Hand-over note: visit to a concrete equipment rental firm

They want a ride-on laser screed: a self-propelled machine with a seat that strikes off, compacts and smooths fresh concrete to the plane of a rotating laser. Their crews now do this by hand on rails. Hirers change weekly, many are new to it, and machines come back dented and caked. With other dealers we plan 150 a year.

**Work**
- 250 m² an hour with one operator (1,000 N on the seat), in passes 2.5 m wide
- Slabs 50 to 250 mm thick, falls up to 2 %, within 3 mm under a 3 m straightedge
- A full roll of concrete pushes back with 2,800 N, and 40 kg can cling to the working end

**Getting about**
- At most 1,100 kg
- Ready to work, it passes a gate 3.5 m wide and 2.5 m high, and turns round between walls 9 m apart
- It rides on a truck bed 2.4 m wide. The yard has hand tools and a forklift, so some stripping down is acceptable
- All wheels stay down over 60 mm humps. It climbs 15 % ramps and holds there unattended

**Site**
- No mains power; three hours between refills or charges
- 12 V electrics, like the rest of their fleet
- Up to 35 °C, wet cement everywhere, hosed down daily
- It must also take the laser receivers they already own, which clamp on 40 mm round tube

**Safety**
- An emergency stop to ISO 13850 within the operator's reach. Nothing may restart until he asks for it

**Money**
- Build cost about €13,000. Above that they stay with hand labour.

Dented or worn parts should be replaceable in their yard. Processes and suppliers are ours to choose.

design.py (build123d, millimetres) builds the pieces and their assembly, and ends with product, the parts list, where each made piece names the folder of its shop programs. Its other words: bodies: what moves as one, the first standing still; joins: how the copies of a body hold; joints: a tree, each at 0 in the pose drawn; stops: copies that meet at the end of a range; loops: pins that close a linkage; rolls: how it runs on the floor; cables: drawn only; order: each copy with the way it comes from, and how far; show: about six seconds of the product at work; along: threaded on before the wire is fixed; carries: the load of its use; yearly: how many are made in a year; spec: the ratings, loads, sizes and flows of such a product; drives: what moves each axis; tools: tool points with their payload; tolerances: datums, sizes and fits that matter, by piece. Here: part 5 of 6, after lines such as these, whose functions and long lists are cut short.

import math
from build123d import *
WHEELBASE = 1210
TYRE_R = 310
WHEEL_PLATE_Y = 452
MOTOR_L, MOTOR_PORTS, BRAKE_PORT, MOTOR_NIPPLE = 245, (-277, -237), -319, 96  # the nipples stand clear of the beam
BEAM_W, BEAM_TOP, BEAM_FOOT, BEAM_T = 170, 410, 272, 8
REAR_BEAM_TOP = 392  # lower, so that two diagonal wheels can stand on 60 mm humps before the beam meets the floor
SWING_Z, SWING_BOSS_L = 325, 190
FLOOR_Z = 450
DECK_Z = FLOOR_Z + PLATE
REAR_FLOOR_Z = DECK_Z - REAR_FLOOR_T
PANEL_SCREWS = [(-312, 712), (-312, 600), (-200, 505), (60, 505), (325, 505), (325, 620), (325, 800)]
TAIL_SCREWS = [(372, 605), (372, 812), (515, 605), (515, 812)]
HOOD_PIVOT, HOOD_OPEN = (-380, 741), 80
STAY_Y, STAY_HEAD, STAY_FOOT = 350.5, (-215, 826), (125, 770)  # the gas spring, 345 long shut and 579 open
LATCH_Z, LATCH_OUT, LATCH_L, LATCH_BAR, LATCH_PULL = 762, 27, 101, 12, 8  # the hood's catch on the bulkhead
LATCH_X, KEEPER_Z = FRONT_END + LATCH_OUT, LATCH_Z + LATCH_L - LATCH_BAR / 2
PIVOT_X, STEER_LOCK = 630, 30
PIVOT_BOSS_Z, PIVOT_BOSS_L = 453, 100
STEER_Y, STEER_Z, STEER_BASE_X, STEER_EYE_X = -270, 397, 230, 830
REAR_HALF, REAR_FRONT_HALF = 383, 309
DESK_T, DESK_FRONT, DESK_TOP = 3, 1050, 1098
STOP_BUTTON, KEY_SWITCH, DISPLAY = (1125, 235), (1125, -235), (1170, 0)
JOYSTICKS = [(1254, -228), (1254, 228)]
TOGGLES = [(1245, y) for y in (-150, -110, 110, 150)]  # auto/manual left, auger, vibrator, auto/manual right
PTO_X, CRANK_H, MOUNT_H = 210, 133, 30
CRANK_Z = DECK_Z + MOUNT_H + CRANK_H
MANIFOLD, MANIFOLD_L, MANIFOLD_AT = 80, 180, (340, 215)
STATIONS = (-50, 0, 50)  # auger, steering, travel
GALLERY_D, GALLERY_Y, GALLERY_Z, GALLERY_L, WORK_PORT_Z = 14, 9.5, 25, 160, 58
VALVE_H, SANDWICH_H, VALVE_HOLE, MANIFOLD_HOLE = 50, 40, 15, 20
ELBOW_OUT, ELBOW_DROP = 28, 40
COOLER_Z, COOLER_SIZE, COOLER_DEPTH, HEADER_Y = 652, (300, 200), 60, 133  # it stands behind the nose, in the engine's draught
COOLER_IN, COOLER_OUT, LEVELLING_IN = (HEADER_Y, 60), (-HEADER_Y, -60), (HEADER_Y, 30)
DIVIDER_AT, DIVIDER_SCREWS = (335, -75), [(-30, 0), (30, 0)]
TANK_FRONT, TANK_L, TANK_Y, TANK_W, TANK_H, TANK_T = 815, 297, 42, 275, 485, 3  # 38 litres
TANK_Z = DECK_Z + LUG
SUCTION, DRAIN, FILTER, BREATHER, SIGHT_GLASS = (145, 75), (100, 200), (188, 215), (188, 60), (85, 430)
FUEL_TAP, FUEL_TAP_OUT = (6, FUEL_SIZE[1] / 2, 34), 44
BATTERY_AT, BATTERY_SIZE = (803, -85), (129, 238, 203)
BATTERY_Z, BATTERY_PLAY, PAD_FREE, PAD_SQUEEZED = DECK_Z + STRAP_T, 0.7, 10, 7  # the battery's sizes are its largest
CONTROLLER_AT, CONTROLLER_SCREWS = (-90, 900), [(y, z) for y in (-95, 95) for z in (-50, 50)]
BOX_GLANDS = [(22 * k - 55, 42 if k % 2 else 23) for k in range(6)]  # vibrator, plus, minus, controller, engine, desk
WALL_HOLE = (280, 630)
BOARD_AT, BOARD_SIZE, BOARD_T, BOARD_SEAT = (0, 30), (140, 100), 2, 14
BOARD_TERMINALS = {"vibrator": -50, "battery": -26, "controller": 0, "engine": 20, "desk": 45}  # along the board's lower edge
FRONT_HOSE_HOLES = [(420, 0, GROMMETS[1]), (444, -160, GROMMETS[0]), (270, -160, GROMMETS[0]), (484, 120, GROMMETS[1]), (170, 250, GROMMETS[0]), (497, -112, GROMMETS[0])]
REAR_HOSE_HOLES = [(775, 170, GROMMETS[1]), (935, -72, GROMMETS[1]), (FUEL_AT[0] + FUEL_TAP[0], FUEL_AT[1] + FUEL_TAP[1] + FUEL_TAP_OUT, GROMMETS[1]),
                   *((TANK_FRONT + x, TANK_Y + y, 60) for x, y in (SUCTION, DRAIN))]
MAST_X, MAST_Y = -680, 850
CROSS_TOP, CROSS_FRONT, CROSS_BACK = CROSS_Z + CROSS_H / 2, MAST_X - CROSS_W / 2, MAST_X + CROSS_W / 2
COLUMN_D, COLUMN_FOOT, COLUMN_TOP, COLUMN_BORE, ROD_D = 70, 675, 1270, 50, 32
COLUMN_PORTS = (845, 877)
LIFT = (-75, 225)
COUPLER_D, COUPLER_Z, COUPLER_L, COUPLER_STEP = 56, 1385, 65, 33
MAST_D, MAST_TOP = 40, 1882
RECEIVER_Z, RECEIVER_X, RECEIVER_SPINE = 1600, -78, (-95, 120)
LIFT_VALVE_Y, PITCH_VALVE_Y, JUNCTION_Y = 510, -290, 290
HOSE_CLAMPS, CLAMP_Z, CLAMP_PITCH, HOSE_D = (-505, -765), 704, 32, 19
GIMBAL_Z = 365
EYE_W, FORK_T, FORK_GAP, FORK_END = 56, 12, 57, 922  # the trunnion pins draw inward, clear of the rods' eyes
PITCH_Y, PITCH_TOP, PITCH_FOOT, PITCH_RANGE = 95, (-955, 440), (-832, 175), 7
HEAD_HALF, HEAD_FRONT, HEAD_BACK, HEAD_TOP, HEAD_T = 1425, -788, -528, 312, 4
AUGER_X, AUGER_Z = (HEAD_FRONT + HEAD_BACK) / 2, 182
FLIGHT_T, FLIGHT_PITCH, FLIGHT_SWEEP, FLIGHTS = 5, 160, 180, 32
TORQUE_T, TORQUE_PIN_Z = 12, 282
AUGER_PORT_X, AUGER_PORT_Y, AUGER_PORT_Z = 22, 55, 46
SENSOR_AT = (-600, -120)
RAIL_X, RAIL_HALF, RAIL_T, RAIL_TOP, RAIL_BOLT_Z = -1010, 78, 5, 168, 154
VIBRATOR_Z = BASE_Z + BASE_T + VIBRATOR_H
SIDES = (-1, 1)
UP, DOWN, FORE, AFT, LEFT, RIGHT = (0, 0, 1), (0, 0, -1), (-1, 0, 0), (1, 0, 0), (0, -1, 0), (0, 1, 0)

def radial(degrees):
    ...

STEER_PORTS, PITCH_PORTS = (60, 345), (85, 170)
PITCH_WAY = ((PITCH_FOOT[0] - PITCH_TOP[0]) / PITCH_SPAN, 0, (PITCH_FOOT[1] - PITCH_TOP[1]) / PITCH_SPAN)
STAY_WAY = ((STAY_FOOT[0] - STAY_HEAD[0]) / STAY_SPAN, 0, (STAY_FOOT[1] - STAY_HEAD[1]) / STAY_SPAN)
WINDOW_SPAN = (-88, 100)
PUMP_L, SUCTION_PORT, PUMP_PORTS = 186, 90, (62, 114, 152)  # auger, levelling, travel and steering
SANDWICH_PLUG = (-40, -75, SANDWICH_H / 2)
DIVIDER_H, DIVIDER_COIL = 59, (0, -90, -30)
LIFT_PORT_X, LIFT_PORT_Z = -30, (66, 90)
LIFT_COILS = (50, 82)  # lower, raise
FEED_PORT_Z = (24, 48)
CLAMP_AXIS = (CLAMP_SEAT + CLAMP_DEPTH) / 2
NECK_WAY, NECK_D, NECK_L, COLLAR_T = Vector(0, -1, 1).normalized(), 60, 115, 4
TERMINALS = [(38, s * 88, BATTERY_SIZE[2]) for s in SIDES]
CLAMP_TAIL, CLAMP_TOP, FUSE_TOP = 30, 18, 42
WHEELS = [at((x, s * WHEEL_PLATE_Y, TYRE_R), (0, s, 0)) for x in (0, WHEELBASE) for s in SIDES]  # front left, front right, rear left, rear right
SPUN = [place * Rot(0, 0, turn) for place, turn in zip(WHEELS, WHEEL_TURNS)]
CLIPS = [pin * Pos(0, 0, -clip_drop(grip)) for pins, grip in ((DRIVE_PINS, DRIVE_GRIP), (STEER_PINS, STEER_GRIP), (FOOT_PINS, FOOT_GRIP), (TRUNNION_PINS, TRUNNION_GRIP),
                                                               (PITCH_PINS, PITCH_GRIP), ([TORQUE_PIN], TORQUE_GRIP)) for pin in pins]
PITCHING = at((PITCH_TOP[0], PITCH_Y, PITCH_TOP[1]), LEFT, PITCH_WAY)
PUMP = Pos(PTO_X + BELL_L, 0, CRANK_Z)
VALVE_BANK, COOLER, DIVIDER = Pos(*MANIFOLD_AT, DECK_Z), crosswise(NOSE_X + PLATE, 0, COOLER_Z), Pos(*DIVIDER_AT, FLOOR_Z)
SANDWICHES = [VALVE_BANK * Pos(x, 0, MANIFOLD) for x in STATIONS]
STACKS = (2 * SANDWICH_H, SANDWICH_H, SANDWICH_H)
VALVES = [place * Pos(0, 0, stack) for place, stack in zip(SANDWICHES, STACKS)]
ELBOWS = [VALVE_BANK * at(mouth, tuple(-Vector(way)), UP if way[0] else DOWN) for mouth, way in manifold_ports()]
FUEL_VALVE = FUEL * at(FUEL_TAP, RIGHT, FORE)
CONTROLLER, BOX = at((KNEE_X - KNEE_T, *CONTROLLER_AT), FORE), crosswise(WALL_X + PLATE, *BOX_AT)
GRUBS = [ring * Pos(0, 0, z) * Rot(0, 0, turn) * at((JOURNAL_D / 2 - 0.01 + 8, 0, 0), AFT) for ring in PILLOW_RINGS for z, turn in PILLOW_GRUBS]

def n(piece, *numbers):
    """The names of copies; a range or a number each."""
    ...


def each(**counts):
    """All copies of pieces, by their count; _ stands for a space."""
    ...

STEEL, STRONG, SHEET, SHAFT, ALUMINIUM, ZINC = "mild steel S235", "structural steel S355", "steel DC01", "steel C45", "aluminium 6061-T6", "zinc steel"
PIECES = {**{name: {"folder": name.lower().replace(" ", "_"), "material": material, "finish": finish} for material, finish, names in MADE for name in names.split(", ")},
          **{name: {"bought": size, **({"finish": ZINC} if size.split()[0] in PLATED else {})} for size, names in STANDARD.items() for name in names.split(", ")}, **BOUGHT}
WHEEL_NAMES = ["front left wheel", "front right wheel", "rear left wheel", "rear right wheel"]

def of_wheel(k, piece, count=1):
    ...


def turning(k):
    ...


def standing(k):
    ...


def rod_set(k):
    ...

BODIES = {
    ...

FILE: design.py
    "rear frame": each(Rear_floor=1, Rear_skirt=1, Pivot_pad=1, Boss_lug=2, Pivot_boss=1, Grease_nipple=1, Bush=2, Swing_hanger=2, Rear_gusset=1, Floor_grommet=3, Cowl_nut=4, Desk_post=2, Post_cap=4, Post_wing=2, Rear_wall=1, Desk=1, Spine=1, Seat_post=1,
                       Seat_plate=1, Swing_pin=1, Tank_bottom=1, Tank_top=1, Tank_end=2, Tank_boss=5, Suction_stub=1, Return_filter=1, Breather_cap=1, Floor_bolt=2, Fuel_tank=1, Fuel_tank_bolt=4,
                       Filler_neck=1, Battery=1, Battery_tray=1, Battery_strap=1, Battery_pad=1, Battery_clamp=1, Fused_battery_clamp=1, Laser_controller=1, Controller_screw=4, Power_board=1, Board_screw=4, Emergency_stop_button=1, Key_switch=1, Joystick=2,
                       Panel_nut=4, Toggle_switch=4, Toggle_nut=4, Display=1, Display_nut=1, Grip=2, Grip_screw=2, Seat=1, Backrest_rod=2, Backrest=1, Seat_bolt=4, Rear_shell=1, Shell_screw_with_thread_lock=8,
                       Lid_band=1, Lid_deck=1, Cowl=1, Cowl_cheek=2, Lid_trim=1, Lid_tab=1, Cowl_screw_with_thread_lock=4, Wing_plate=2, Knee_well=1, Knee_roof=1, Roof_screw=3, Tank_pad=2, Tank_bolt=4, Drain_plug=1,
                       Sight_glass=1, Cleanout_ring=1, Cleanout_gasket=1, Cleanout_cover=1, Cleanout_bolt=6, Fuel_valve=1, Filler_collar=1, Fuse_box=1, Box_bolt=4, Cable_gland=6, Box_lid=1, Box_lid_screw=4)
    + ["Pin keeper-2", "Large grommet-3", "Steering clevis-2", "Steering pin-2", "R-clip-6", "End washer-6", "End bolt with thread lock-6"] + n("Eye spacer", 3, 4),
    "rear axle": ["Rear axle beam-1", "Swing boss-1", "Grease nipple-2"] + n("Bush", 3, 4) + standing(3) + standing(4),
    **{name: turning(k) for k, name in enumerate(WHEEL_NAMES, 1)},
    "steering barrel": ["Steering barrel-1"], "steering rod": ["Steering rod-1"],
    "left rod": rod_set(1), "right rod": rod_set(2), "front block": ["Slide block-1"], "rear block": ["Slide block-2"],
    **{f"{side} receiver": [f"{piece}-{k}" for piece in ("Laser receiver", "Receiver window", "Receiver knob", "Receiver plug")] for k, side in ((1, "left"), (2, "right"))},
    "carrier": each(Carrier_beam=1, Carrier_end=2, Fork_plate=2, Slotted_fork_plate=2, Trunnion_plate=2, Pitch_lug=1, Pitch_cheek=2, Cheek_bolt=2, Cheek_nut=2, Trunnion_pin=2, Shim_ring=6, Pitch_pin=1) + n("R-clip", 9, 10, 11),
    "pitch barrel": ["Pitch barrel-1"], "pitch rod": ["Pitch rod-1"],
    "head": each(Head_beam=1, Head_rib=4, Head_brace=1, Brace_cap=2, Head_gusset=4, Head_end=2, End_wing=1, Head_cheek=2, Top_rib=2, Wall_lug=2, Plough=1, Plough_bolt=6, Plough_washer=6, Plough_nut=6, Tilt_sensor=1, Sensor_screw=2,
                 Pillow_block=2, Pillow_spacer=4, Pillow_bolt=4, Pillow_nut=4, Torque_plate=1, Torque_pin=1, Auger_motor=1, Auger_motor_screw=2, Hose_end=2, Vibrating_plate=1, Plate_cap=2,
                 Bridge=2, Bridge_shim=4, Base_shim=2, Hanger_washer=8, Bridge_bolt=8, Bridge_nut=8, Plate_buffer=4, Plate_buffer_nut=8, Hanger_foot=2, Hanger_web=4, Hanger_back=2, Wall_buffer=8, Wall_buffer_nut=16, Vibrator_base=1,
                 Base_bolt_with_thread_lock=6, Vibrator=1, Vibrator_cover=2, Vibrator_bolt_with_thread_lock=4, Rail_washer=12, Base_washer=6, Flap=2, Flap_strip=2, Flap_bolt=4, Flap_nut=4) + ["Pitch pin-2"] + n("R-clip", 12, 13),
    "auger": each(Auger_tube=1, Flight=FLIGHTS, Drive_stub=1, Idle_stub=1, Pillow_block_ring=2, Ring_screw=4, Auger_motor_shaft=1),
    "vibrator rotor": ["Vibrator rotor-1"],
}


def joined(how, first, others):
    return [[first, other, how] for other in others]


def paired(how, firsts, seconds):
    return [[a, b, how] for a, b in zip(firsts, seconds)]


# All welds are MIG, except the covers' corners and the plate's caps, which are TIG.
JOINS = [
    *joined("weld", "Front pan-1", each(Side_frame=2, Front_bulkhead=1, Head_arm=2, Nose_rib=2, Lower_pivot_lug=1, Steering_pad=1, Steering_stop=2, Front_gusset=1, Axle_saddle=2)),
    *paired("weld", each(Pin_keeper=2), ["Upper pivot lug-1", "Swing hanger-2"]), *paired("weld", each(Post_wing=2), each(Wing_plate=2)),
    *joined("weld", "Steering clevis-1", each(Steering_pad=1, Front_gusset=1)), ["Steering clevis-2", "Rear gusset-1", "weld"], ["Side frame-2", "Stay arm-1", "weld"],
    *joined("weld", "Front bulkhead-1", each(Side_frame=2, Upper_pivot_lug=1, Lug_backer=2)), *paired("weld", each(Lug_backer=2), each(Side_frame=2)), *paired("weld", each(Head_arm=2), each(Arm_flange=2)),
    *joined("weld", "Axle beam-1", each(Axle_saddle=2, Wheel_plate=2, Front_gusset=1)), *joined("weld", "Rear axle beam-1", n("Wheel plate", 3, 4) + ["Swing boss-1"]),
    *joined("weld", "Rear floor-1", each(Rear_skirt=1, Pivot_pad=1, Swing_hanger=2, Rear_gusset=1, Desk_post=2, Rear_wall=1, Knee_well=1, Spine=1, Battery_tray=1) + ["Steering clevis-2"]),
    *joined("weld", "Rear skirt-1", each(Pivot_pad=1, Post_wing=2)), *joined("weld", "Pivot pad-1", each(Boss_lug=2)), *joined("weld", "Pivot boss-1", each(Boss_lug=2)), *paired("weld", each(Desk_post=2) * 3, each(Post_wing=2, Post_cap=4)),
    *joined("weld", "Rear wall-1", each(Post_wing=2, Knee_well=1, Desk=1)), *joined("weld", "Desk-1", each(Desk_post=2)), *joined("weld", "Seat post-1", each(Spine=1, Seat_plate=1)),
    *paired("weld", each(Wheel_disc=4) * 2, each(Wheel_hub=4, Rim=4)), *paired("press", each(Tyre=4), each(Rim=4)),
    *(join for k in range(1, 5) for join in joined("press", f"Axle-{k}", of_wheel(k, "Key", 2))),
    *paired("press", each(Bush=4), ["Pivot boss-1"] * 2 + ["Swing boss-1"] * 2),
    *(join for k in range(1, 5) for join in joined("press", f"Bearing housing-{k}", of_wheel(k, "Bearing cup", 2) + n("Hub seal", k))),
    *joined("weld", "Tank bottom-1", each(Tank_top=1, Tank_end=2, Tank_pad=2, Tank_boss=2)), *joined("weld", "Tank top-1", each(Tank_end=2, Cleanout_ring=1) + n("Tank boss", 3, 4, 5)),
    *joined("press", "Desk-1", each(Cowl_nut=3)), ["Cowl nut-4", "Rear shell-1", "press"], ["Filler collar-1", "Rear shell-1", "glue"], ["Lid tab-1", "Lid band-1", "weld"],
    ["Battery pad-1", "Battery strap-1", "glue"], *joined("clamp", "Battery-1", each(Battery_clamp=1, Fused_battery_clamp=1)),
    *joined("weld", "Lid deck-1", each(Lid_band=1, Cowl_cheek=2)), *joined("weld", "Cowl-1", each(Cowl_cheek=2)), ["Lid trim-1", "Lid band-1", "glue"],
    *joined("weld", "Hood top-1", each(Hood_nose=1, Hood_tail=1, Hood_hinge=2, Stay_pad=1)), *joined("glue", "Hood top-1", each(Hood_trim=2)), ["Nose trim-1", "Hood nose-1", "glue"],
    *joined("weld", "Crossbeam-1", each(Beam_pad=2, Column_plate=2, Hose_clamp_plate=2)), *paired("press", each(Mast_plug=2), each(Mast=2)),
    *joined("weld", "Carrier beam-1", each(Carrier_end=2, Pitch_lug=1)),
    *(join for k, forks in ((1, each(Fork_plate=2)), (2, each(Slotted_fork_plate=2))) for end in ("Carrier end", "Trunnion plate") for join in joined("weld", f"{end}-{k}", forks)),
    *joined("weld", "Head beam-1", each(Head_rib=4, Head_brace=1, Brace_cap=2, Head_gusset=4, Head_end=2, End_wing=1, Head_cheek=2, Top_rib=2, Wall_lug=2, Plough_nut=6)),
    *joined("weld", "Head brace-1", each(Brace_cap=2, Head_gusset=4)),
    *joined("weld", "Auger tube-1", each(Flight=FLIGHTS, Drive_stub=1, Idle_stub=1)),
    *joined("weld", "Vibrating plate-1", each(Plate_cap=2)),
    *(join for k in (1, 2) for plate in ("Hanger foot", "Hanger back") for join in joined("weld", f"{plate}-{k}", of_wheel(k, "Hanger web", 2))),
]


# ---- Joints
def joint(name, kind, on, moves, point, axis, span=None, **more):
    return {"name": name, "type": kind, "on": on, "moves": moves, "at": list(point), "axis": list(axis), **({"range": list(span)} if span else {}), **more}


def swing_limit():
    """How far the rear axle swings before it meets the floor plate's edge."""
    y, z = REAR_HALF, REAR_FLOOR_Z - SWING_Z
    return round(math.degrees(math.atan2(z, y) - math.asin((REAR_BEAM_TOP - SWING_Z) / math.hypot(y, z))), 2)


STEER_BASE, STEER_EYE = (STEER_BASE_X, STEER_Y, STEER_Z), (STEER_EYE_X, STEER_Y, STEER_Z)
PITCH_BASE, PITCH_EYE = (PITCH_TOP[0], PITCH_Y, PITCH_TOP[1]), (PITCH_FOOT[0], PITCH_Y, PITCH_FOOT[1])
STAY_BASE, STAY_EYE = ((x, STAY_Y, z) for x, z in (STAY_FOOT, STAY_HEAD))
LATCH_OPEN = round(180 + math.degrees(math.asin((LATCH_OUT - LATCH_BAR / 2) / (LATCH_L + LATCH_PULL))), 1)
LATCHED = ["Latch handle-1", "Latch keeper-1"]
SLIDE_BLOCKS = {f"{side} block": (MAST_X + s * (FORK_GAP + FORK_T) / 2, MAST_Y, GIMBAL_Z) for s, side in zip(SIDES, ("front", "rear"))}
RECEIVER_DROP = COUPLER_Z + COUPLER_L - RECEIVER_Z - RECEIVER_SPINE[0]

JOINTS = [
    joint("steering", "hinge", "front frame", "rear frame", (PIVOT_X, 0, PIVOT_BOSS_Z + PIVOT_BOSS_L / 2), UP, (-STEER_LOCK, STEER_LOCK)),
    joint("steering barrel", "hinge", "front frame", "steering barrel", STEER_BASE, UP),
    joint("steering rod", "slide", "steering barrel", "steering rod", STEER_EYE, AFT),
    joint("axle swing", "hinge", "rear frame", "rear axle", (WHEELBASE, 0, SWING_Z), AFT, (-swing_limit(), swing_limit()), holds_by="load"),
    *(joint(name, "hinge", "rear axle" if k > 1 else "front frame", name, WHEELS[k].position, RIGHT) for k, name in enumerate(WHEEL_NAMES)),
    joint("engine", "hinge", "front frame", "crankshaft", (PTO_X, 0, CRANK_Z), AFT),
    joint("hood latch", "hinge", "front frame", "hood latch", (LATCH_X, 0, LATCH_Z), RIGHT, (0, LATCH_OPEN), after={"latch handle": LATCH_PULL}, holds_by=LATCHED),
    joint("latch handle", "slide", "hood latch", "latch handle", (LATCH_X, 0, LATCH_Z + LATCH_L / 2), UP, (0, LATCH_PULL), holds_by=["Latch barrel-1", "Latch handle-1"]),
    joint("hood", "hinge", "front frame", "hood", (HOOD_PIVOT[0], 0, HOOD_PIVOT[1]), LEFT, (0, HOOD_OPEN), after={"latch handle": LATCH_PULL, "hood latch": 180}, holds_by="hand"),  # the latch keeps it shut, and the gas spring open
    joint("stay rod", "hinge", "front frame", "stay rod", STAY_BASE, RIGHT),
    joint("stay tube", "slide", "stay rod", "stay tube", STAY_EYE, STAY_WAY),
    *(joint(f"{side} lift", "slide", "front frame", f"{side} rod", (MAST_X, s * MAST_Y, COLUMN_FOOT), UP, LIFT) for s, side in zip(SIDES, ("left", "right"))),
    *(joint(f"{side} receiver", "slide", f"{side} rod", f"{side} receiver", (MAST_X, s * MAST_Y, RECEIVER_Z), UP, (RECEIVER_DROP, MAST_TOP - RECEIVER_Z - 30), comes_out=True,
            holds_by=[f"Receiver knob-{k}", f"Mast-{k}"]) for k, s, side in zip((1, 2), SIDES, ("left", "right"))),
    joint("cross slope", "hinge", "left rod", "carrier", (MAST_X, -MAST_Y, GIMBAL_Z), AFT),
    *(joint(name, "slide", "carrier", name, point, RIGHT) for name, point in SLIDE_BLOCKS.items()),
    joint("head pitch", "hinge", "carrier", "head", (MAST_X, 0, GIMBAL_Z), RIGHT, (-PITCH_RANGE, PITCH_RANGE)),
    joint("pitch barrel", "hinge", "carrier", "pitch barrel", PITCH_BASE, RIGHT),
    joint("pitch rod", "slide", "pitch barrel", "pitch rod", PITCH_EYE, PITCH_WAY),
    joint("auger", "hinge", "head", "auger", (AUGER_X, 0, AUGER_Z), RIGHT),
    joint("vibrator", "hinge", "head", "vibrator rotor", (RAIL_X, 0, VIBRATOR_Z), AFT),
]


def drive(name, by, rated, peak, speed, brake=False):
    return {"joint": name, "by": by, "rated": rated, "peak": peak, "speed": speed, "brake": brake}


# The pump's sections give 29 L/min to the auger, 11 to travel and steering, and 11 to levelling, each at its own pressure: 12 kW of the engine's 16.5 at all three reliefs.
# With the auger off its section joins travel. The wheel motors run as two series pairs, 70 bar each: 4 km/h at 27 L/min, and 4 to 20 m/min at 1.6 to 8 L/min.
# The divider locks left to right only while the head screeds or a wheel spins; otherwise its bypass is open, and the wheels follow the curve.
# Screeding puts 4.1 to 4.7 kW into the oil; the cooler sheds 5 kW and the tank 0.35 at 40 K over the air.
# Steering and pitch are rated by the cylinder's pull at 100 bar on its shortest lever; the pitch valve's 1 L/min gives 3.5 degrees a second.
# Springs set the wheel motors' brakes whenever the travel lines are without pressure; checks and shut spools hold the cylinders.
DRIVES = [
    *(drive(name, [f"Wheel motor-{k}", f"Wheel motor shaft-{k}"], 380, 430, 205, True) for k, name in enumerate(WHEEL_NAMES, 1)),
    drive("steering", ["Steering barrel-1", "Steering rod-1"], 2300, 2350, 15, True),
    *(drive(f"{side} lift", [f"Column-{k}", f"Column rod-{k}"], 6000, 11500, 60, True) for k, side in ((1, "left"), (2, "right"))),
    drive("head pitch", ["Pitch barrel-1", "Pitch rod-1"], 1500, 1850, 3, True),
    drive("auger", ["Auger motor-1", "Auger motor shaft-1"], 280, 300, 900),
    drive("vibrator", ["Vibrator-1", "Vibrator rotor-1"], 0.45, 1.2, 24000),
    drive("engine", ["Engine-1", "Crankshaft-1"], 44, 48, 21600),
]

# ---- Hoses and cables
# Supply: the 12 V 45 Ah battery, charged by the engine's 26 A alternator. It feeds the starter (25 mm2) and, through a 50 A fuse on its post, the power board (10 mm2).
#   Screeding draws 26 A (vibrator 17, controller and valves 7.5, ignition, fuel valve and relays 1.8) and the way back 6 A: 22 to 25 A over a pass.
# Power board: F4 5 A feeds the key through the stop button's first contact. START pulls in the latch relay and the main relay, and RUN only holds them, so after a stop nothing
#   runs until the key is turned to START again. The button's second contact cuts ignition, fuel valve and the vibrator relay's coil by itself.
#   Behind the main relay: F1 25 A, vibrator relay, vibration motor (by the power loom and the junction box); F2 15 A, controller and valves.
# Controller, 17 outputs: three solenoid valves (6), bypass, auger inlet and divider (valve loom); lift valves (4), pitch valve (2) and unloading valve (head loom); vibrator relay.
#   Inputs: both laser receivers and the tilt sensor (head loom), the divider's pressure sensor, joysticks, toggle switches and display. It starts nothing whose toggle was on at power-up.
# Oil: tank, pump, manifold (travel, steering, auger), cooler, filter; the levelling section feeds the centre block, the pitch valve and the lift valves, and returns to the cooler.
#   Without current the bypass valve and the unloading valve let the pump run free; the controller raises the pressure only while a valve is worked, and only as far as its load asks.
#   While the auger runs, its spool is wide open and the inlet valve shut, so it takes no oil from travel.
HOSE, LEAD, THIN_HOSE_D = "black rubber", "black plastic", 13
FRONT, REAR, AXLE, HEAD = "front frame", "rear frame", "rear axle", "head"


def laid(d, finish, *course, radius=120):
    """A cable over its corners, which are rounded as widely as they allow; a body's name stands before the corners that lie on it."""
    corners = []
    for item in course:
        if isinstance(item, str):
            body = item
        else:
            corners.append((body, Vector(item)))
    legs = [b - a for (_, a), (_, b) in zip(corners, corners[1:])]
    halves = [0, *(math.tan(math.radians(a.get_angle(b)) / 2) for a, b in zip(legs, legs[1:])), 0]
    room = [leg.length / max(a + b, 1e-9) for leg, a, b in zip(legs, halves, halves[1:])]
    reach = [0, *(half * min(radius, a, b) for half, a, b in zip(halves[1:], room, room[1:])), 0]
    stops = []
    for k, leg in enumerate(legs):
        way = leg.normalized()
        for (body, corner), along in ((corners[k], reach[k]), (corners[k + 1], -reach[k + 1])):
            if not stops or (corner + way * along - Vector(stops[-1][1])).length > 2:
                stops.append([body, [round(c, 1) for c in corner + way * along], [round(c, 4) for c in way]])
    return {"d": d, "finish": finish, "through": stops}


def joint_crossing(y, z):
    """From the front frame to the rear one, hanging under the pivot."""
    return FRONT, (PIVOT_X - 110, y, z), (PIVOT_X, y, z - 25), REAR, (PIVOT_X + 110, y, z)


def coiled(side, s, *tail):
    """From a receiver's plug, in coils down beside the column, and on to the junction box."""
    top, foot, r, turns = Vector(MAST_X - 40, s * MAST_Y - 57, 1255), Vector(MAST_X + 58, s * MAST_Y - 47, 790), 16.5, 25
    plug = Vector(MAST_X + RECEIVER_X, s * MAST_Y, RECEIVER_Z + WINDOW_SPAN[0] - 94)
    stops = laid(5, LEAD, f"{side} receiver", plug, plug - (0, 0, 50), top + (-32, -r, 8), top + (-12, -r, 2))["through"]
    for step in range(4 * turns + 1):
        (u, v, _), share = radial(90 * step - 90), step / 4 / turns
        point = Vector(top.X + (foot.X - top.X) * share ** 0.6, top.Y + (foot.Y - top.Y) * share ** 4, top.Z + (foot.Z - top.Z) * share) + (r * u, r * v)
        stops.append([FRONT if step > 3 else f"{side} rod", [round(c, 1) for c in point], [round(-v, 4), round(u, 4), -0.2]])
    return {"d": 5, "finish": LEAD, "through": stops + laid(5, LEAD, FRONT, foot + (12, -r, -3), foot + (45, -r, -12), *tail, radius=50)["through"]}


def coupled(hose, near):
    """The hose, and the bright quick coupling in its straight near that point."""
    straight = min(zip(hose["through"], hose["through"][1:]), key=lambda ends: ((Vector(ends[0][1]) + Vector(ends[1][1])) / 2 - Vector(near)).length)
    return hose, {"d": hose["d"] + 4, "finish": ZINC, "through": list(straight)}


AUGER_VALVE, STEER_VALVE, TRAVEL_VALVE = (MANIFOLD_AT[0] + x for x in STATIONS)
PORT_A, PORT_B = (MANIFOLD_AT[1] + s * (MANIFOLD / 2 + ELBOW_OUT) for s in SIDES)
PORT_Z, INLET_Z = DECK_Z + WORK_PORT_Z - ELBOW_DROP, DECK_Z + GALLERY_Z + ELBOW_DROP
INLET, OUTLET = ((MANIFOLD_AT[0] + s * (MANIFOLD_L / 2 + ELBOW_OUT), MANIFOLD_AT[1] + s * GALLERY_Y) for s in (1, -1))
SUCTION_HOLE, LEVELLING_HOLE, COOLER_HOLE, LOOM_HOLE, STARTER_HOLE, FUEL_HOLE, RETURN_HOLE, REAR_LOOM_HOLE, PETROL_HOLE, TANK_HOLE, _ = (hole[:2] for hole in FRONT_HOSE_HOLES + REAR_HOSE_HOLES)
INNER, OUTER, BRAKE_Y = (WHEEL_PLATE_Y + z for z in (*MOTOR_PORTS, BRAKE_PORT))
AUGER_OUTLET, LEVELLING_OUTLET, TRAVEL_OUTLET = ((PUMP * Pos(x, 0, 77)).position for x in PUMP_PORTS)
LANE_Z, DIVIDER_Z, BRAKE_Z, FILTER_Z = (FLOOR_Z + BEAM_TOP) / 2, FLOOR_Z - 40, FLOOR_Z - 15, TANK_Z + TANK_H + 46
BLOCK_BACK, BLOCK_FRONT, LOW_PORT, HIGH_PORT, BOX_BACK = MAST_X + 72, MAST_X - 72, CROSS_TOP + 16, CROSS_TOP + 46, MAST_X + 48
CLAMP_X, AUGER_HOSE_Y = CROSS_FRONT - CLAMP_AXIS, -HEAD_HALF - TORQUE_T - AUGER_PORT_Y
OVER_TANK = TANK_Z + TANK_H + 32


def up_the_nose(lane, y, z, lift=0):
    """Over the front axle and up between the arms to the centre block."""
    return (130, lane, LANE_Z), (-250, lane, LANE_Z), (-470, y, 590 + lift), (-535 + lift, y, z), (BLOCK_BACK, y, z)


def pitch_port(along, out):
    return (PITCHING * Pos(along, -50 - out, 0)).position


def cooler_port(port, *outs):
    return [(COOLER * Pos(*port, out)).position for out in outs]


def into_the_box(k, name, shift=0):
    """Down beside the knee well, out through the rear wall, and up through gland k into one of the board's terminals."""
    (x, out), y, z = BOX_GLANDS[k], WALL_HOLE[0] + 7 * k - 17.5, WALL_HOLE[1] + (-9 if k % 2 else 9)
    edge = BOARD_AT[1] - BOARD_SIZE[1] / 2
    inside = [(x, -150, out), (x, -80, out), *((BOARD_TERMINALS[name] + shift, edge - drop, BOARD_SEAT + 7) for drop in (20, 0))]
    return (1225, 240 + 14 * k, OVER_TANK), (1225, y, z), (1350, y, z), *((BOX * Pos(*p)).position for p in inside)


def over_the_tank(k, *terminal):
    """From in front of the controller."""
    x, y = 1102 - 9 * k, -12 * k
    return (1030, y, 760), (1030, y, OVER_TANK), (x, y + 70, OVER_TANK), (x, 240 + 14 * k, OVER_TANK), *into_the_box(k, *terminal)


def controller_plug(shift, drop=45):
    return tuple((CONTROLLER * Pos(shift, 84 + out, 27)).position for out in (drop, 0))


def down_the_rear(dx, dy, z):
    """From under the rear floor up through its cable hole."""
    x, y = REAR_LOOM_HOLE[0] + dx, REAR_LOOM_HOLE[1] + dy
    return (x - 70, y, z), (x, y, z), (x, y, 640 + 2 * dx)


HOSES = [
    laid(35, HOSE, FRONT, (*SUCTION_HOLE, CRANK_Z - 90), (*SUCTION_HOLE, 385), (PIVOT_X, 0, 360), REAR, (PIVOT_X + 130, 0, 300), (*TANK_HOLE, 300), (*TANK_HOLE, TANK_Z - 42)),
    laid(HOSE_D, HOSE, FRONT, TRAVEL_OUTLET, (TRAVEL_OUTLET.X, 0, 800), (*INLET, 800), (*INLET, INLET_Z)),
    laid(HOSE_D, HOSE, FRONT, AUGER_OUTLET, (AUGER_OUTLET.X, 0, 815), (AUGER_VALVE, 345, 815), *((SANDWICHES[0] * Pos(0, y, 1.5 * SANDWICH_H)).position for y in (130, 67))),
    laid(HOSE_D, HOSE, FRONT, (*OUTLET, INLET_Z), (*OUTLET, 640), (150, 290, COOLER_Z + COOLER_IN[1]), (-130, 290, COOLER_Z + COOLER_IN[1]), *cooler_port(COOLER_IN, 140, COOLER_DEPTH + 22), radius=90),
    laid(HOSE_D, HOSE, FRONT, *cooler_port(COOLER_OUT, COOLER_DEPTH + 22, 125), (-130, -260, COOLER_Z + COOLER_OUT[1]), (190, -260, 610), (*COOLER_HOLE, 610), (*COOLER_HOLE, 300), (430, 30, 300), *joint_crossing(30, 310),
         (*RETURN_HOLE, 310), (*RETURN_HOLE, 560), *((x, TANK_Y + FILTER[1], z) for x, z in ((RETURN_HOLE[0], 700), (RETURN_HOLE[0], FILTER_Z), (TANK_FRONT + FILTER[0] - 64, FILTER_Z))), radius=90),
    # travel: valve, divider, front motor, rear motor, and back; the oil enters the left motors at their inner ports and the right ones at their outer, so that all four run one way
    laid(HOSE_D, HOSE, FRONT, (TRAVEL_VALVE, PORT_A, PORT_Z), (TRAVEL_VALVE, PORT_A, DIVIDER_Z), (DIVIDER_AT[0] + 20, 40, DIVIDER_Z), (DIVIDER_AT[0] + 20, DIVIDER_AT[1] + 67, DIVIDER_Z)),
    laid(HOSE_D, HOSE, FRONT, (TRAVEL_VALVE, PORT_B, PORT_Z), (TRAVEL_VALVE, PORT_B, 385), (DIVIDER_AT[0] - 20, 190, 385), (DIVIDER_AT[0] - 20, 40, DIVIDER_Z), (DIVIDER_AT[0] - 20, DIVIDER_AT[1] + 67, DIVIDER_Z)),
    laid(HOSE_D, HOSE, FRONT, (DIVIDER_AT[0] - 67, DIVIDER_AT[1] - 25, DIVIDER_Z), (215, DIVIDER_AT[1] - 25, DIVIDER_Z), (170, -INNER, TYRE_R), (MOTOR_NIPPLE, -INNER, TYRE_R)),
    laid(HOSE_D, HOSE, FRONT, (DIVIDER_AT[0] - 67, DIVIDER_AT[1] + 25, DIVIDER_Z), (205, DIVIDER_AT[1] + 25, DIVIDER_Z), (200, 110, 360), (180, OUTER, TYRE_R), (MOTOR_NIPPLE, OUTER, TYRE_R)),
    *(laid(HOSE_D, HOSE, FRONT, (MOTOR_NIPPLE, leaves, TYRE_R), (140, leaves, TYRE_R), (300, leaves, 285), *joint_crossing(y, 335), (900, enters, 300), AXLE, (1040, enters, TYRE_R),
           (WHEELBASE - MOTOR_NIPPLE, enters, TYRE_R)) for leaves, y, enters in ((-OUTER, -58, -INNER), (INNER, 58, OUTER))),
    *(laid(HOSE_D, HOSE, FRONT, (DIVIDER_AT[0] + 67, DIVIDER_AT[1] + s * 25, DIVIDER_Z), (435, DIVIDER_AT[1] + s * 25, DIVIDER_Z), *joint_crossing(y, z), (900, leaves, low), AXLE, (1040, leaves, TYRE_R),
           (WHEELBASE - MOTOR_NIPPLE, leaves, TYRE_R)) for s, y, z, leaves, low in ((-1, -58, 360, -OUTER, 325), (1, -28, 350, INNER, 265))),
    # brake release
    *(laid(10, HOSE, FRONT, *((DIVIDER_AT[0] - x, DIVIDER_AT[1] + s * 25, BRAKE_Z) for x in (67, 145)), (160, s * BRAKE_Y, TYRE_R), (MOTOR_NIPPLE, s * BRAKE_Y, TYRE_R)) for s in SIDES),
    *(laid(10, HOSE, FRONT, *((DIVIDER_AT[0] + x, DIVIDER_AT[1] + s * 25, BRAKE_Z) for x in (67, 105)), *joint_crossing(y, z), (880, s * 60, 350), (1000, s * 70, 335), AXLE, (1060, s * BRAKE_Y, TYRE_R),
           (WHEELBASE - MOTOR_NIPPLE, s * BRAKE_Y, TYRE_R)) for s, y, z in ((-1, -75, 350), (1, -42, 376))),
    # steering
    laid(THIN_HOSE_D, HOSE, FRONT, (STEER_VALVE, PORT_A, PORT_Z), (STEER_VALVE, PORT_A, 350), (300, -60, 350), "steering barrel", (STEER_BASE_X + STEER_PORTS[0], -165, STEER_Z),
         (STEER_BASE_X + STEER_PORTS[0], STEER_Y + 55, STEER_Z), radius=80),
    laid(THIN_HOSE_D, HOSE, FRONT, (STEER_VALVE, PORT_B, PORT_Z), (STEER_VALVE, PORT_B, 360), (400, 100, 360), (400, -130, 360), "steering barrel", (STEER_BASE_X + STEER_PORTS[1], -130, STEER_Z),
         (STEER_BASE_X + STEER_PORTS[1], STEER_Y + 55, STEER_Z), radius=80),
    # auger and levelling circuit, to the centre block
    laid(HOSE_D, HOSE, FRONT, (AUGER_VALVE, PORT_A, PORT_Z), (AUGER_VALVE, PORT_A, 404), *up_the_nose(40, -17, LOW_PORT)),
    laid(HOSE_D, HOSE, FRONT, (AUGER_VALVE, PORT_B, PORT_Z), (AUGER_VALVE, PORT_B, 404), *up_the_nose(75, 17, LOW_PORT)),
    laid(THIN_HOSE_D, HOSE, FRONT, LEVELLING_OUTLET, (LEVELLING_OUTLET.X, 0, 780), (*LEVELLING_HOLE, 780), (*LEVELLING_HOLE, 380), (350, -140, 385), (230, -130, LANE_Z - 15), *up_the_nose(-60, -17, HIGH_PORT, 22), radius=70),
    laid(THIN_HOSE_D, HOSE, FRONT, (BLOCK_BACK, 17, HIGH_PORT), (-540, 17, HIGH_PORT), *cooler_port(LEVELLING_IN, -150, -77), radius=90),
    *(laid(THIN_HOSE_D, HOSE, FRONT, *((MAST_X + LIFT_PORT_X, y, CROSS_TOP + z) for y, z in course)) for low, high in zip(FEED_PORT_Z, LIFT_PORT_Z) for course in (
        ((-56, low), (PITCH_VALVE_Y + 56, low)), ((PITCH_VALVE_Y - 56, low), (-370, low), (-432, high), (54 - LIFT_VALVE_Y, high)), ((56, low), (340, low), (420, high), (LIFT_VALVE_Y - 54, high)))),
    *(laid(THIN_HOSE_D, HOSE, FRONT, (MAST_X + LIFT_PORT_X, s * (LIFT_VALVE_Y + 54), CROSS_TOP + z), (MAST_X + LIFT_PORT_X, s * 610, CROSS_TOP + z), (MAST_X, s * 745, port), (MAST_X, s * (MAST_Y - 62), port))
      for s in SIDES for z, port in zip(LIFT_PORT_Z, COLUMN_PORTS)),
    # to the auger motor, through both clamps, and to the pitch cylinder
    *(piece for s, bight, sag, x in ((-1, -905, 505, AUGER_X - AUGER_PORT_X), (1, -880, 585, AUGER_X + AUGER_PORT_X)) for z in [CLAMP_Z + s * CLAMP_PITCH / 2] for piece in coupled(
        {"d": HOSE_D, "finish": HOSE, "through":
            laid(HOSE_D, HOSE, FRONT, (BLOCK_FRONT, -17 * s, HIGH_PORT), (bight, -17 * s, HIGH_PORT), (-830, -17 * s - 20, sag), (CLAMP_X, -450, z), (CLAMP_X, -900, z), radius=95)["through"]
            + laid(HOSE_D, HOSE, FRONT, (CLAMP_X, -915, z), (CLAMP_X, -980, z), (x - 30, -1260, z + 45), (x + 8 - 8 * s, AUGER_HOSE_Y - 85, 610 + 10 * s), HEAD, (x, AUGER_HOSE_Y, 370),
                   (x, AUGER_HOSE_Y, AUGER_Z + AUGER_PORT_Z + 77), radius=600)["through"]}, (-785, -270, 630))),
    *(piece for y, along, sag, bight in ((15, PITCH_PORTS[1], (-885, -40, 615), (-1190, 70, 565)), (-15, PITCH_PORTS[0], (-870, -120, 575), (-1120, 40, 440))) for piece in coupled(
        laid(THIN_HOSE_D, HOSE, FRONT, (MAST_X - 67, PITCH_VALVE_Y + y, CROSS_TOP + 22), (-790, PITCH_VALVE_Y + y, CROSS_TOP + 22), sag, bight, "pitch barrel", pitch_port(along, 55), pitch_port(along, 0), radius=70), (Vector(sag) + Vector(bight)) / 2)),
    laid(10, HOSE, REAR, (FUEL_VALVE * Pos(0, -24, FUEL_TAP_OUT)).position, (*PETROL_HOLE, 380), (PIVOT_X + 110, -90, 385), (PIVOT_X, -90, 365), FRONT, (PIVOT_X - 70, -100, 375),
         (*FUEL_HOLE, 375), (*FUEL_HOLE, 875), (250, 0, 875), (PTO_X - 80, 0, 875), radius=60),  # petrol, through holes of its own
]

PLUS, MINUS = (Vector(*BATTERY_AT, BATTERY_Z + 20) + post for post in TERMINALS)
VALVE_LOOM = (TRAVEL_VALVE + 45, 150, DECK_Z + MANIFOLD + STACKS[0] + 122)
COILS = [[(place * Pos(0, y, 82)).position] for place in VALVES for y in (-66, 64)] + [[(SANDWICHES[0] * Pos(SANDWICH_PLUG) * Pos(x, 0, z)).position for x in (-22, 0)] for z in (0, SANDWICH_H)]
LEADS = [
    *(laid(10, finish, FRONT, end, Vector(end) + (55, 0, 0), (STARTER_HOLE[0] + dy, STARTER_HOLE[1] + dy, end[2]), (STARTER_HOLE[0] + dy, STARTER_HOLE[1] + dy, 380 + dy), (330, 110, 380 + dy), *joint_crossing(y, 402),
           *down_the_rear(-16, dy, 402), (REAR_LOOM_HOLE[0] - 16, REAR_LOOM_HOLE[1] + dy, 750), post + (0, 0, 68), post, radius=50)
      for finish, end, dy, y, post in (("red plastic", (PTO_X - 95, 165, CRANK_Z - 25), -8, 38, PLUS), (LEAD, (PTO_X - 95, 150, CRANK_Z - 60), 8, 50, MINUS))),
    *(laid(7, finish, REAR, post + (CLAMP_TAIL, 0, top - 20), (post.X + CLAMP_TAIL, post.Y, 760), *over_the_tank(k, "battery", shift), radius=50)
      for finish, post, top, k, shift in (("red plastic", PLUS, FUSE_TOP, 1, -4), (LEAD, MINUS, CLAMP_TOP, 2, 4))),
    laid(8, LEAD, REAR, *reversed(controller_plug(54, 56)), *over_the_tank(3, "controller"), radius=40),
    # looms to the front: power, head, valves, engine
    laid(10, LEAD, FRONT, (BOX_BACK, JUNCTION_Y - 9, 780), (-555, JUNCTION_Y - 9, 780), (-470, 230, 580), (-260, 215, 420), (-160, 105, LANE_Z), (110, 105, LANE_Z), (230, 80, 335), (440, -48, 340), *joint_crossing(-48, 402),
         *down_the_rear(0, -16, 402), *over_the_tank(0, "vibrator"), radius=60),
    laid(12, LEAD, FRONT, (BOX_BACK, JUNCTION_Y + 9, 780), (-555, JUNCTION_Y + 9, 780), (-470, 250, 580), (-260, 235, 420), (-150, 125, LANE_Z), (110, 125, LANE_Z), (230, 100, 335), (440, -28, 340), *joint_crossing(-33, 402),
         *down_the_rear(2, 0, 402), *controller_plug(38, 110), radius=60),
    laid(10, LEAD, FRONT, VALVE_LOOM, *((LOOM_HOLE[0] - 8, LOOM_HOLE[1] + 12, z) for z in (VALVE_LOOM[2], 395)), *joint_crossing(64, 395)[2:], *down_the_rear(2, 18, 385), *controller_plug(24, 130), radius=45),
    *(laid(5, LEAD, FRONT, VALVE_LOOM, Vector(VALVE_LOOM) - (20, 0, 0), (plug[0].X, plug[0].Y, VALVE_LOOM[2]), *plug, radius=25) for plug in COILS),
    laid(5, LEAD, FRONT, *((DIVIDER * Pos(DIVIDER_COIL) * Pos(0, y)).position for y in (0, -25)), (470, -190, 420), (470, 60, 420), (LOOM_HOLE[0] - 8, LOOM_HOLE[1] + 12, 420), radius=25),
    laid(8, LEAD, FRONT, (PTO_X - 10, 70, CRANK_Z + 80), (300, 70, CRANK_Z + 140), (LOOM_HOLE[0] + 12, LOOM_HOLE[1] - 12, CRANK_Z + 140), (LOOM_HOLE[0] + 12, LOOM_HOLE[1] - 12, 408), *joint_crossing(24, 408)[2:],
         *down_the_rear(18, 14, 408), *over_the_tank(4, "engine"), radius=40),  # ignition and start
    laid(5, LEAD, REAR, *((FUEL_VALVE * Pos(0, 0, FUEL_TAP_OUT + z)).position for z in (41, 70)), (1030, -48, 740), *over_the_tank(4, "engine")[1:], radius=40),  # fuel valve, in the engine's loom
    # desk
    *(laid(5, LEAD, REAR, (*p, DESK_TOP - depth), (*p, z), (1105, p[1], z), (1058, CONTROLLER_AT[0] + shift, z - 10), (1058, CONTROLLER_AT[0] + shift, 771), *controller_plug(shift), radius=25)
      for p, depth, z, shift in ((JOYSTICKS[0], 50, 1015, -54), *((p, 30, 1040, 10 * k - 44) for k, p in enumerate(TOGGLES)), (DISPLAY, 40, 1032, -4), (JOYSTICKS[1], 50, 1015, 6))),
    laid(8, LEAD, REAR, (*STOP_BUTTON, DESK_TOP - 47), (*STOP_BUTTON, 1000), (1165, 310, OVER_TANK), *into_the_box(5, "desk"), radius=40),
    laid(5, LEAD, REAR, *((x - 6, y, z) for (x, y), z in ((STOP_BUTTON, DESK_TOP - 47), (STOP_BUTTON, 1030))), (1090, 200, 1005), (1090, -200, 1005), (*KEY_SWITCH, 1015), (*KEY_SWITCH, DESK_TOP - 47), radius=25),
    # from the junction box
    coiled("left", -1, (-575, -800, 760), (-575, -400, 760), (-645, -100, 815), (-645, 100, 815), (-645, 200, 770), (-645, JUNCTION_Y - 34, 770)),
    coiled("right", 1, (-575, 700, 760), (-575, 440, 760), (-645, 380, 770), (-645, JUNCTION_Y + 34, 770)),
    *(laid(5, LEAD, FRONT, (BOX_BACK, JUNCTION_Y + s * 24, 790), (-565, JUNCTION_Y + s * 24, 790), (-565, (JUNCTION_Y + end[1]) / 2, 806), (-565, *end[1:]), end, radius=30)
      for s, end in (*((s, (MAST_X + 76, s * LIFT_VALVE_Y, CROSS_TOP + z)) for s in SIDES for z in LIFT_COILS), *((-1, (BOX_BACK + 14, PITCH_VALVE_Y + y, CROSS_TOP + 42)) for y in (-15, 15)),
                     (-1, (MAST_X + 8, 0, CROSS_TOP + 84)))),
    laid(9, LEAD, FRONT, (MAST_X - 10, JUNCTION_Y - 34, 785), (MAST_X - 10, 190, 815), (-840, 60, 800), (-855, 0, 600), HEAD, (-850, -130, 275), (RAIL_X + 20, -130, VIBRATOR_Z + 66), (RAIL_X + 20, -60, VIBRATOR_Z + 66)),
    laid(5, LEAD, FRONT, (MAST_X + 5, JUNCTION_Y - 34, 790), (MAST_X + 5, 170, 825), (-820, 70, 810), (-860, 20, 440), HEAD, (-730, -60, 470), (*SENSOR_AT, 400), (*SENSOR_AT, HEAD_TOP + 34)),
]
CABLES = HOSES + LEADS

# ---- Order of assembly
def put(copies, way=None, travel=80):
    """One step: copies come from way; a list of moves is a path from their place outward."""
    step = {"put": [copies] if isinstance(copies, str) else copies}
    if isinstance(way, list):
        return {**step, "path": [list(move) for move in way]}
    return {**step, "from": [round(c, 6) for c in way], "travel": travel} if way else step


def both(piece, travel=80, count=1, outside=1):
    """The left copies come from the left and the right ones from the right."""
    return [put(of_wheel(k, piece, count), (0, s * outside, 0), travel) for k, s in zip((1, 2), SIDES)]


def group(name, steps, way, travel=80):
    return [{"group": name, "steps": steps}, put(f"@{name}", way, travel)]


def clip(k):
    return put(f"R-clip-{k}", tuple(-CLIPS[k - 1].x_axis.direction), 50)


def outward(k):
    return (0, SIDES[(k - 1) % 2], 0), (0, -SIDES[(k - 1) % 2], 0)


def hub_unit(k):
    """Built on the bench with its motor, and lifted into the beam from below."""
    out, inward = outward(k)
    keys = [put(key, [tuple(SPUN[k - 1].x_axis.direction * 6 * s), tuple(Vector(out) * 120)]) for key, s in zip(of_wheel(k, "Key", 2), (1, -1))]
    steps = [put(f"Bearing housing-{k}"), put([f"Bearing cup-{2 * k - 1}", f"Bearing cone-{2 * k - 1}"], inward, 110), put(f"Axle-{k}", inward, 250), put(f"Cone spacer-{k}", out, 170),
             put([f"Bearing cup-{2 * k}", f"Bearing cone-{2 * k}"], out, 140), *keys, put(f"Hub seal-{k}", out, 120),
             put(f"Motor O-ring-{k}", inward), put([f"Wheel motor-{k}", f"Wheel motor shaft-{k}"], inward), put(of_wheel(k, "Motor screw", 4), inward, 280)]
    return group(f"hub {k}", steps, [(0, 36 * inward[1], 0), (0, 0, -220)]) + [put(of_wheel(k, "Housing bolt", 4), out, 140), put(f"Drive flange-{k}", out, 130)]


def wheel(k):
    out, _ = outward(k)
    return group(f"wheel {k}", [put(f"Wheel disc-{k}"), put(f"Wheel hub-{k}", out, 100), put(f"Rim-{k}", out, 100), put(f"Tyre-{k}", out, 120)], out, 150) + [
        put(f"End washer-{k}", out), put(f"End bolt with thread lock-{k}", out), put(f"Drive pin-{k}", out, 120), clip(k)]


FRONT_WELDMENT = [
    put("Front pan-1"), *both("Side frame"), put("Front bulkhead-1", AFT), put(each(Nose_rib=2), [(40, 0, 20), (0, 0, 320)]), put(each(Head_arm=2), FORE, 120), put(each(Arm_flange=2), FORE),
    put("Upper pivot lug-1", AFT), put("Pin keeper-1", UP), put(each(Lug_backer=2), FORE), put("Stay arm-1", LEFT), put(each(Lower_pivot_lug=1, Steering_pad=1, Steering_stop=2, Axle_saddle=2), DOWN), put("Steering clevis-1", DOWN),
    put("Axle beam-1", DOWN), put("Front gusset-1", DOWN, 120), *both("Wheel plate"),
]
REAR_WELDMENT = [
    put("Rear floor-1"), put("Rear skirt-1", UP), put(each(Swing_hanger=2) + ["Steering clevis-2"], DOWN), put("Pin keeper-2", AFT), put("Rear gusset-1", DOWN), put("Pivot pad-1", FORE), put(each(Boss_lug=2), FORE), put("Pivot boss-1", UP, 140),
    put(each(Spine=1, Battery_tray=1), UP, 160), put(each(Desk_post=2), UP, 160), *both("Post wing"), *both("Wing plate"),
    put("Knee well-1", UP, 160), put("Rear wall-1", [(40, 0, 0), (0, 0, 100)]), *group("desk", [put("Desk-1"), put(each(Cowl_nut=3), DOWN)], UP, 220), put(each(Post_cap=4), UP, 140),
    put("Seat post-1", UP), put("Seat plate-1", UP), put("Bush-1", DOWN), put("Bush-2", UP), put("Grease nipple-1", LEFT),
]
REAR_AXLE = [put("Rear axle beam-1"), put("Swing boss-1", AFT, 220), put("Wheel plate-3", LEFT), put("Wheel plate-4", RIGHT), put("Bush-3", FORE), put("Bush-4", AFT), put("Grease nipple-2", DOWN),
             *hub_unit(3), *hub_unit(4)]
OIL_TANK = [put("Tank bottom-1"), put("Tank top-1", (0, 0.707107, 0.707107)), put("Tank end-1", FORE), put("Tank end-2", AFT), put(each(Tank_pad=2, Tank_boss=2), DOWN),
            put(n("Tank boss", 3, 4) + ["Cleanout ring-1"], UP), put("Tank boss-5", RIGHT), put(each(Suction_stub=1, Drain_plug=1), DOWN, 140), put("Sight glass-1", RIGHT),
            put("Cleanout gasket-1", UP), put("Cleanout cover-1", UP), put(each(Cleanout_bolt=6), UP), put("Breather cap-1", UP), put("Return filter-1", UP, 340)]

FUSE_BOX = [put("Large grommet-3", AFT), put("Fuse box-1", AFT), put(each(Box_bolt=4), AFT), put(each(Cable_gland=6), DOWN, 40), put("Power board-1", AFT), put(each(Board_screw=4), AFT),
            put("Box lid-1", AFT), put(each(Box_lid_screw=4), AFT)]
REAR_HALF_STEPS = [
    *REAR_WELDMENT, *group("rear axle", REAR_AXLE, DOWN, 200), put("Swing pin-1", AFT, 260), put("End washer-6", FORE), put("End bolt with thread lock-6", FORE),
    put(each(Floor_grommet=3), UP, 200), put("Laser controller-1", FORE, 100), put(each(Controller_screw=4), FORE, 100),
    put(each(Emergency_stop_button=1, Key_switch=1, Joystick=2, Toggle_switch=4, Display=1), UP, 70), put(n("Panel nut", 1, 2), [(0, 0, -55), (-110, 0, 0), (0, 0, 150)]),
    put(n("Panel nut", 3, 4) + each(Toggle_nut=4, Display_nut=1), [(0, 0, -60), (-230, 0, 0), (0, 0, 150)]), put("Knee roof-1", AFT, 200), put(each(Roof_screw=3), AFT, 40), *FUSE_BOX,
    *group("oil tank", OIL_TANK, [(0, 0, 50), (-20, 0, 0), (0, 0, 75), (-50, 0, 0), (0, 0, 650)]), put(each(Tank_bolt=4), DOWN, 50),
    *group("fuel tank", [put("Fuel tank-1"), put("Fuel valve-1", RIGHT)], [(0, 0, 122), (0, -300, 0)]), put(each(Fuel_tank_bolt=4), DOWN, 50),
    put("Battery-1", UP, 700), *group("battery strap", [put("Battery strap-1"), put("Battery pad-1", DOWN, 220)], UP, 700), put(each(Floor_bolt=2), UP, 700),
    put(each(Battery_clamp=1, Fused_battery_clamp=1), UP, 500),
    *group("shell", [put("Rear shell-1"), put("Cowl nut-4", AFT), put("Filler collar-1", LEFT)], [(0, 0, 40), (-110, 0, 0), (0, 0, 700)]),
    *both("Shell screw with thread lock", 40, 3), put(n("Shell screw with thread lock", 7, 8), FORE, 40), put("Filler neck-1", tuple(NECK_WAY), 200),
    *both("Grip", 60, outside=-1), *both("Grip screw", 100), put(each(Seat=1, Backrest_rod=2, Backrest=1), UP, 100), put(each(Seat_bolt=4), DOWN, 60),
]
VALVE_BANK_STEPS = [put("Manifold-1"), *(put(f"Elbow-{k}", tuple(place.z_axis.direction), 40) for k, place in enumerate(ELBOWS, 1)),
                    put(each(Bypass_valve=1, Crossover_relief_valve=1, Pressure_compensator=1), UP), put("Auger inlet valve-1", UP), put(each(Solenoid_valve=3), UP), put(each(Valve_screw=8, Valve_stud=4), UP, 160), put(each(Valve_nut=4), UP, 50)]
POWER_PACK = [put(each(Engine=1, Engine_shroud=1, Silencer=1, Crankshaft=1)), put("Coupling-1", AFT), put(each(Coupling_screw=1), UP), put("Bell housing-1", AFT, 130), put(each(Bell_screw=4), AFT, 160),
              put(each(Pump=1, Pump_shaft=1), AFT), put(each(Pump_screw=2), AFT, 200), put("Coupling screw-2", UP, 100)]
CROSSBEAM = [
    put("Crossbeam-1"), put(each(Beam_pad=2), AFT), *both("Column plate"), put(each(Hose_clamp_plate=2), FORE), put(each(Centre_block=1, Pitch_valve=1, Junction_box=1), UP), *(put([f"Lift valve-{k}", *of_wheel(k, "Lift valve coil", 2)], UP) for k in (1, 2)),
    put(each(Unit_bolt=10), UP, 130), *(put([f"Hose clamp-{k}", f"Hose clamp cover-{k}"], FORE) for k in (1, 2)), put(each(Clamp_bolt=2, Beam_bolt=8), FORE),
    *(put([f"Column-{k}", f"Column rod-{k}"], outward(k)[0]) for k in (1, 2)), *both("Column screw", 120, 4),
]
AUGER_STEPS = [put("Auger tube-1"), *(put(f"Flight-{k}", tuple(Vector(-math.sin(a), 0, math.cos(a)))) for k, a in ((k, math.radians(FLIGHT_SWEEP * (k - 1))) for k in range(1, FLIGHTS + 1))),
               put("Drive stub-1", LEFT), put("Idle stub-1", RIGHT), *(put([f"Pillow block-{k}", f"Pillow block ring-{k}"], outward(k)[0], 100) for k in (1, 2)),
               *(put(f"Ring screw-{k}", tuple(place.z_axis.direction), 30) for k, place in enumerate(GRUBS, 1))]
CARRIER_STEPS = [put("Carrier beam-1"), put("Pitch lug-1", (-0.707107, 0, 0.707107)), *both("Carrier end"), put(each(Fork_plate=2), LEFT), put(each(Slotted_fork_plate=2), RIGHT), *both("Trunnion plate"),
                 *both("Pitch cheek"), put(each(Cheek_bolt=2), LEFT), put(each(Cheek_nut=2), RIGHT)]


def hanger(k):
    steps = [put(f"Hanger foot-{k}"), put(of_wheel(k, "Hanger web", 2), UP, 100), put(f"Hanger back-{k}", AFT)]
    return group(f"hanger {k}", steps, UP)


def bridge(k):
    return group(f"bridge {k}", [put(f"Bridge-{k}"), put(of_wheel(k, "Plate buffer", 2), UP), put(of_wheel(k, "Plate buffer nut", 2), DOWN)], UP)


PLATE_STEPS = [
    put("Vibrating plate-1"), *both("Plate cap"), put(each(Bridge_shim=4), UP), *bridge(1), *bridge(2), put(n("Rail washer", 1, 3, 5, 7), AFT, 15), put(n("Rail washer", 2, 4, 6, 8), FORE, 15),
    put(n("Bridge nut", 1, 3, 5, 7), AFT, 15), put(n("Bridge nut", 2, 4, 6, 8), FORE, 15),
    put(n("Bridge bolt", 1, 3, 5, 7), FORE), put(n("Bridge bolt", 2, 4, 6, 8), AFT), *hanger(1), *hanger(2), put(n("Plate buffer nut", range(5, 9)), UP),
    put("Vibrator base-1", UP), put(each(Base_shim=2), UP), put(n("Base washer", 1, 2, 3), FORE), put(n("Base washer", 4, 5, 6), AFT), put(n("Base bolt with thread lock", 1, 2, 3), FORE), put(n("Base bolt with thread lock", 4, 5, 6), AFT),
    put(each(Vibrator=1, Vibrator_cover=2, Vibrator_rotor=1), UP), put(each(Vibrator_bolt_with_thread_lock=4), UP, 160),
    put(each(Flap=2), (-0.707107, 0, 0.707107)), put(each(Flap_strip=2), FORE), put(each(Flap_bolt=4), FORE), put(n("Rail washer", range(9, 13)), AFT, 30), put(each(Flap_nut=4), AFT, 30),
]
HEAD_STEPS = [
    put("Head beam-1"), put(each(Head_rib=4, Wall_lug=2), (-0.707107, 0, 0.707107)), put(each(Plough_nut=6), FORE, 60), put("Head brace-1", DOWN, 220),
    put(each(Brace_cap=2, Head_gusset=4), DOWN, 220), *both("Head end"), put("End wing-1", RIGHT), put(each(Head_cheek=2, Top_rib=2), UP),
    put("Plough-1", AFT), put(each(Plough_washer=6), AFT), put(each(Plough_bolt=6), AFT), put(each(Wall_buffer=8), FORE), put(n("Wall buffer nut", range(1, 9)), AFT, 50),
    put("Torque pin-1", RIGHT, 50), put(each(Pillow_spacer=4), DOWN, 220), *group("auger", AUGER_STEPS, DOWN, 220), put(each(Pillow_bolt=4), DOWN, 170), put(each(Pillow_nut=4), UP, 100),
    *group("auger drive", [put("Torque plate-1"), put(each(Auger_motor=1, Auger_motor_shaft=1), LEFT),
           *(put(f"Auger motor screw-{k}", [(0, -40, 0), (40 * s, 0, 0)]) for k, s in zip((1, 2), SIDES)), put(each(Hose_end=2), UP)], LEFT), clip(13),
    put("Tilt sensor-1", UP), put(each(Sensor_screw=2), UP), *group("carrier", CARRIER_STEPS, UP, 120), put(n("Shim ring", 1, 4), UP), put(n("Shim ring", 2, 5), UP),
    *both("Trunnion pin", 60, outside=-1), put("Shim ring-3", LEFT), put("Shim ring-6", RIGHT), clip(9), clip(10),
    put(each(Pitch_barrel=1, Pitch_rod=1), FORE, 150), put(each(Pitch_pin=2), LEFT), clip(11), clip(12), *group("plate", PLATE_STEPS, FORE, 200), put(each(Hanger_washer=8), FORE, 40), put(n("Wall buffer nut", range(9, 17)), FORE, 40),
]
LID_STEPS = [put("Lid deck-1"), put("Lid band-1", FORE), put(each(Cowl_cheek=2), UP), put("Cowl-1", UP), put("Lid tab-1", DOWN), put("Lid trim-1", DOWN)]
HOOD_STEPS = [put("Hood top-1"), put("Hood nose-1", (-0.707107, 0, 0.707107)), put("Hood tail-1", (0.707107, 0, 0.707107)), *both("Hood hinge"), put("Stay pad-1", LEFT), put(each(Hood_trim=2, Nose_trim=1), DOWN),
              put(each(Gas_spring_tube=1, Gas_spring_rod=1), LEFT), put("Stay screw with thread lock-1", LEFT), put("Latch keeper-1", AFT), put(each(Keeper_screw=2), AFT), put(each(Keeper_nut=2), FORE)]

ORDER = [
    *FRONT_WELDMENT, *hub_unit(1), *hub_unit(2), put(each(Small_grommet=4, Large_grommet=2), UP, 500),
    *group("valve bank", VALVE_BANK_STEPS, [(0, 0, 20), (-30, 0, 0), (0, 0, 480)]), put(each(Manifold_bolt=4), DOWN, 50),
    put("Flow divider-1", DOWN), put(each(Divider_screw=2), DOWN, 100), put(each(Engine_mount=4), UP), put(n("Engine nut", range(5, 9)), DOWN, 40),
    *group("power pack", POWER_PACK, [(0, 0, 200), (-55, 0, 0), (0, 0, 300)]), put(each(Engine_nut=4), UP, 60), put("Oil cooler-1", UP, 350), put(each(Cooler_bolt=4), FORE, 40),
    *group("rear half", REAR_HALF_STEPS, AFT, 150), put("Pivot pin-1", UP, 170), put("End washer-5", DOWN), put("End bolt with thread lock-5", DOWN),
    put(each(Steering_barrel=1, Steering_rod=1), LEFT, 160), put(each(Eye_spacer=4), [(0, -66, 0), (0, 0, -120)]), put(each(Steering_pin=2), UP, 130), clip(5), clip(6),
    *group("crossbeam", CROSSBEAM, FORE), put(each(Arm_bolt=8), AFT, 60), put("Hose end-3", FORE, 40),
    *group("head", HEAD_STEPS, DOWN, 120), put("Slide block-1", FORE, 30), put("Slide block-2", AFT, 30), put(each(Foot_pin=2), AFT, 110), clip(7), clip(8),
    put(each(Mast_coupler=2), UP), put(each(Coupler_bolt=2), FORE), put(each(Coupler_nut=2), AFT), put(each(Mast=2), UP), put(each(Coupler_screw=2), AFT, 40), put(each(Mast_plug=2), UP),
    *(put([f"Laser receiver-{k}", f"Receiver window-{k}"], UP, 420) for k in (1, 2)), put(each(Receiver_knob=2), AFT), put(each(Receiver_plug=2), DOWN, 40),
    *group("lid", LID_STEPS, [(0, 0, 80), (-40, 0, 0), (0, 0, 200)]), put(each(Cowl_screw_with_thread_lock=3), UP, 40), put("Cowl screw with thread lock-4", FORE, 40),
    *both("Side panel", 60), put("Tail panel-1", LEFT, 60), put("Tail pipe-1", LEFT, 60), put(each(Hood_rest=2), UP), put(each(Hood_rest_nut=2), DOWN, 30),
    *group("hood", HOOD_STEPS, UP, 250), *both("Hinge screw with thread lock", 40), *both("Hinge nut", 30, outside=-1),
    put("Stay screw with thread lock-2", [(0, -36, 0), (315, 0, 0), (0, 120, 0)]),  # the shop opens the hood for it, and has the panels screwed on before
    put("Tail panel-2", [(0, 0, -20), (0, 60, 0)]), *both("Panel screw with thread lock", 40, len(PANEL_SCREWS + TAIL_SCREWS)),
    put(each(Latch_bracket=1, Latch_barrel=1, Latch_handle=1), [(0, 0, 5), (60, 0, 0), (0, 0, 300)]), put(each(Latch_screw=2), AFT, 40),
    *wheel(1), *wheel(2), *wheel(3), *wheel(4),
]

product = {
    "name": "Ride-on concrete laser screed",
    "yearly": 150,
    "pieces": PIECES,
    "bodies": BODIES,
    "joins": JOINS,
    "joints": JOINTS,
    "loops": [{"between": ["steering rod", "rear frame"], "at": list(STEER_EYE), "axis": list(UP)},
              {"between": ["pitch rod", "head"], "at": list(PITCH_EYE), "axis": list(RIGHT)},
              {"between": ["stay tube", "hood"], "at": list(STAY_EYE), "axis": list(RIGHT)},
              *({"between": [name, "right rod"], "at": list(point), "axis": list(AFT)} for name, point in SLIDE_BLOCKS.items())],
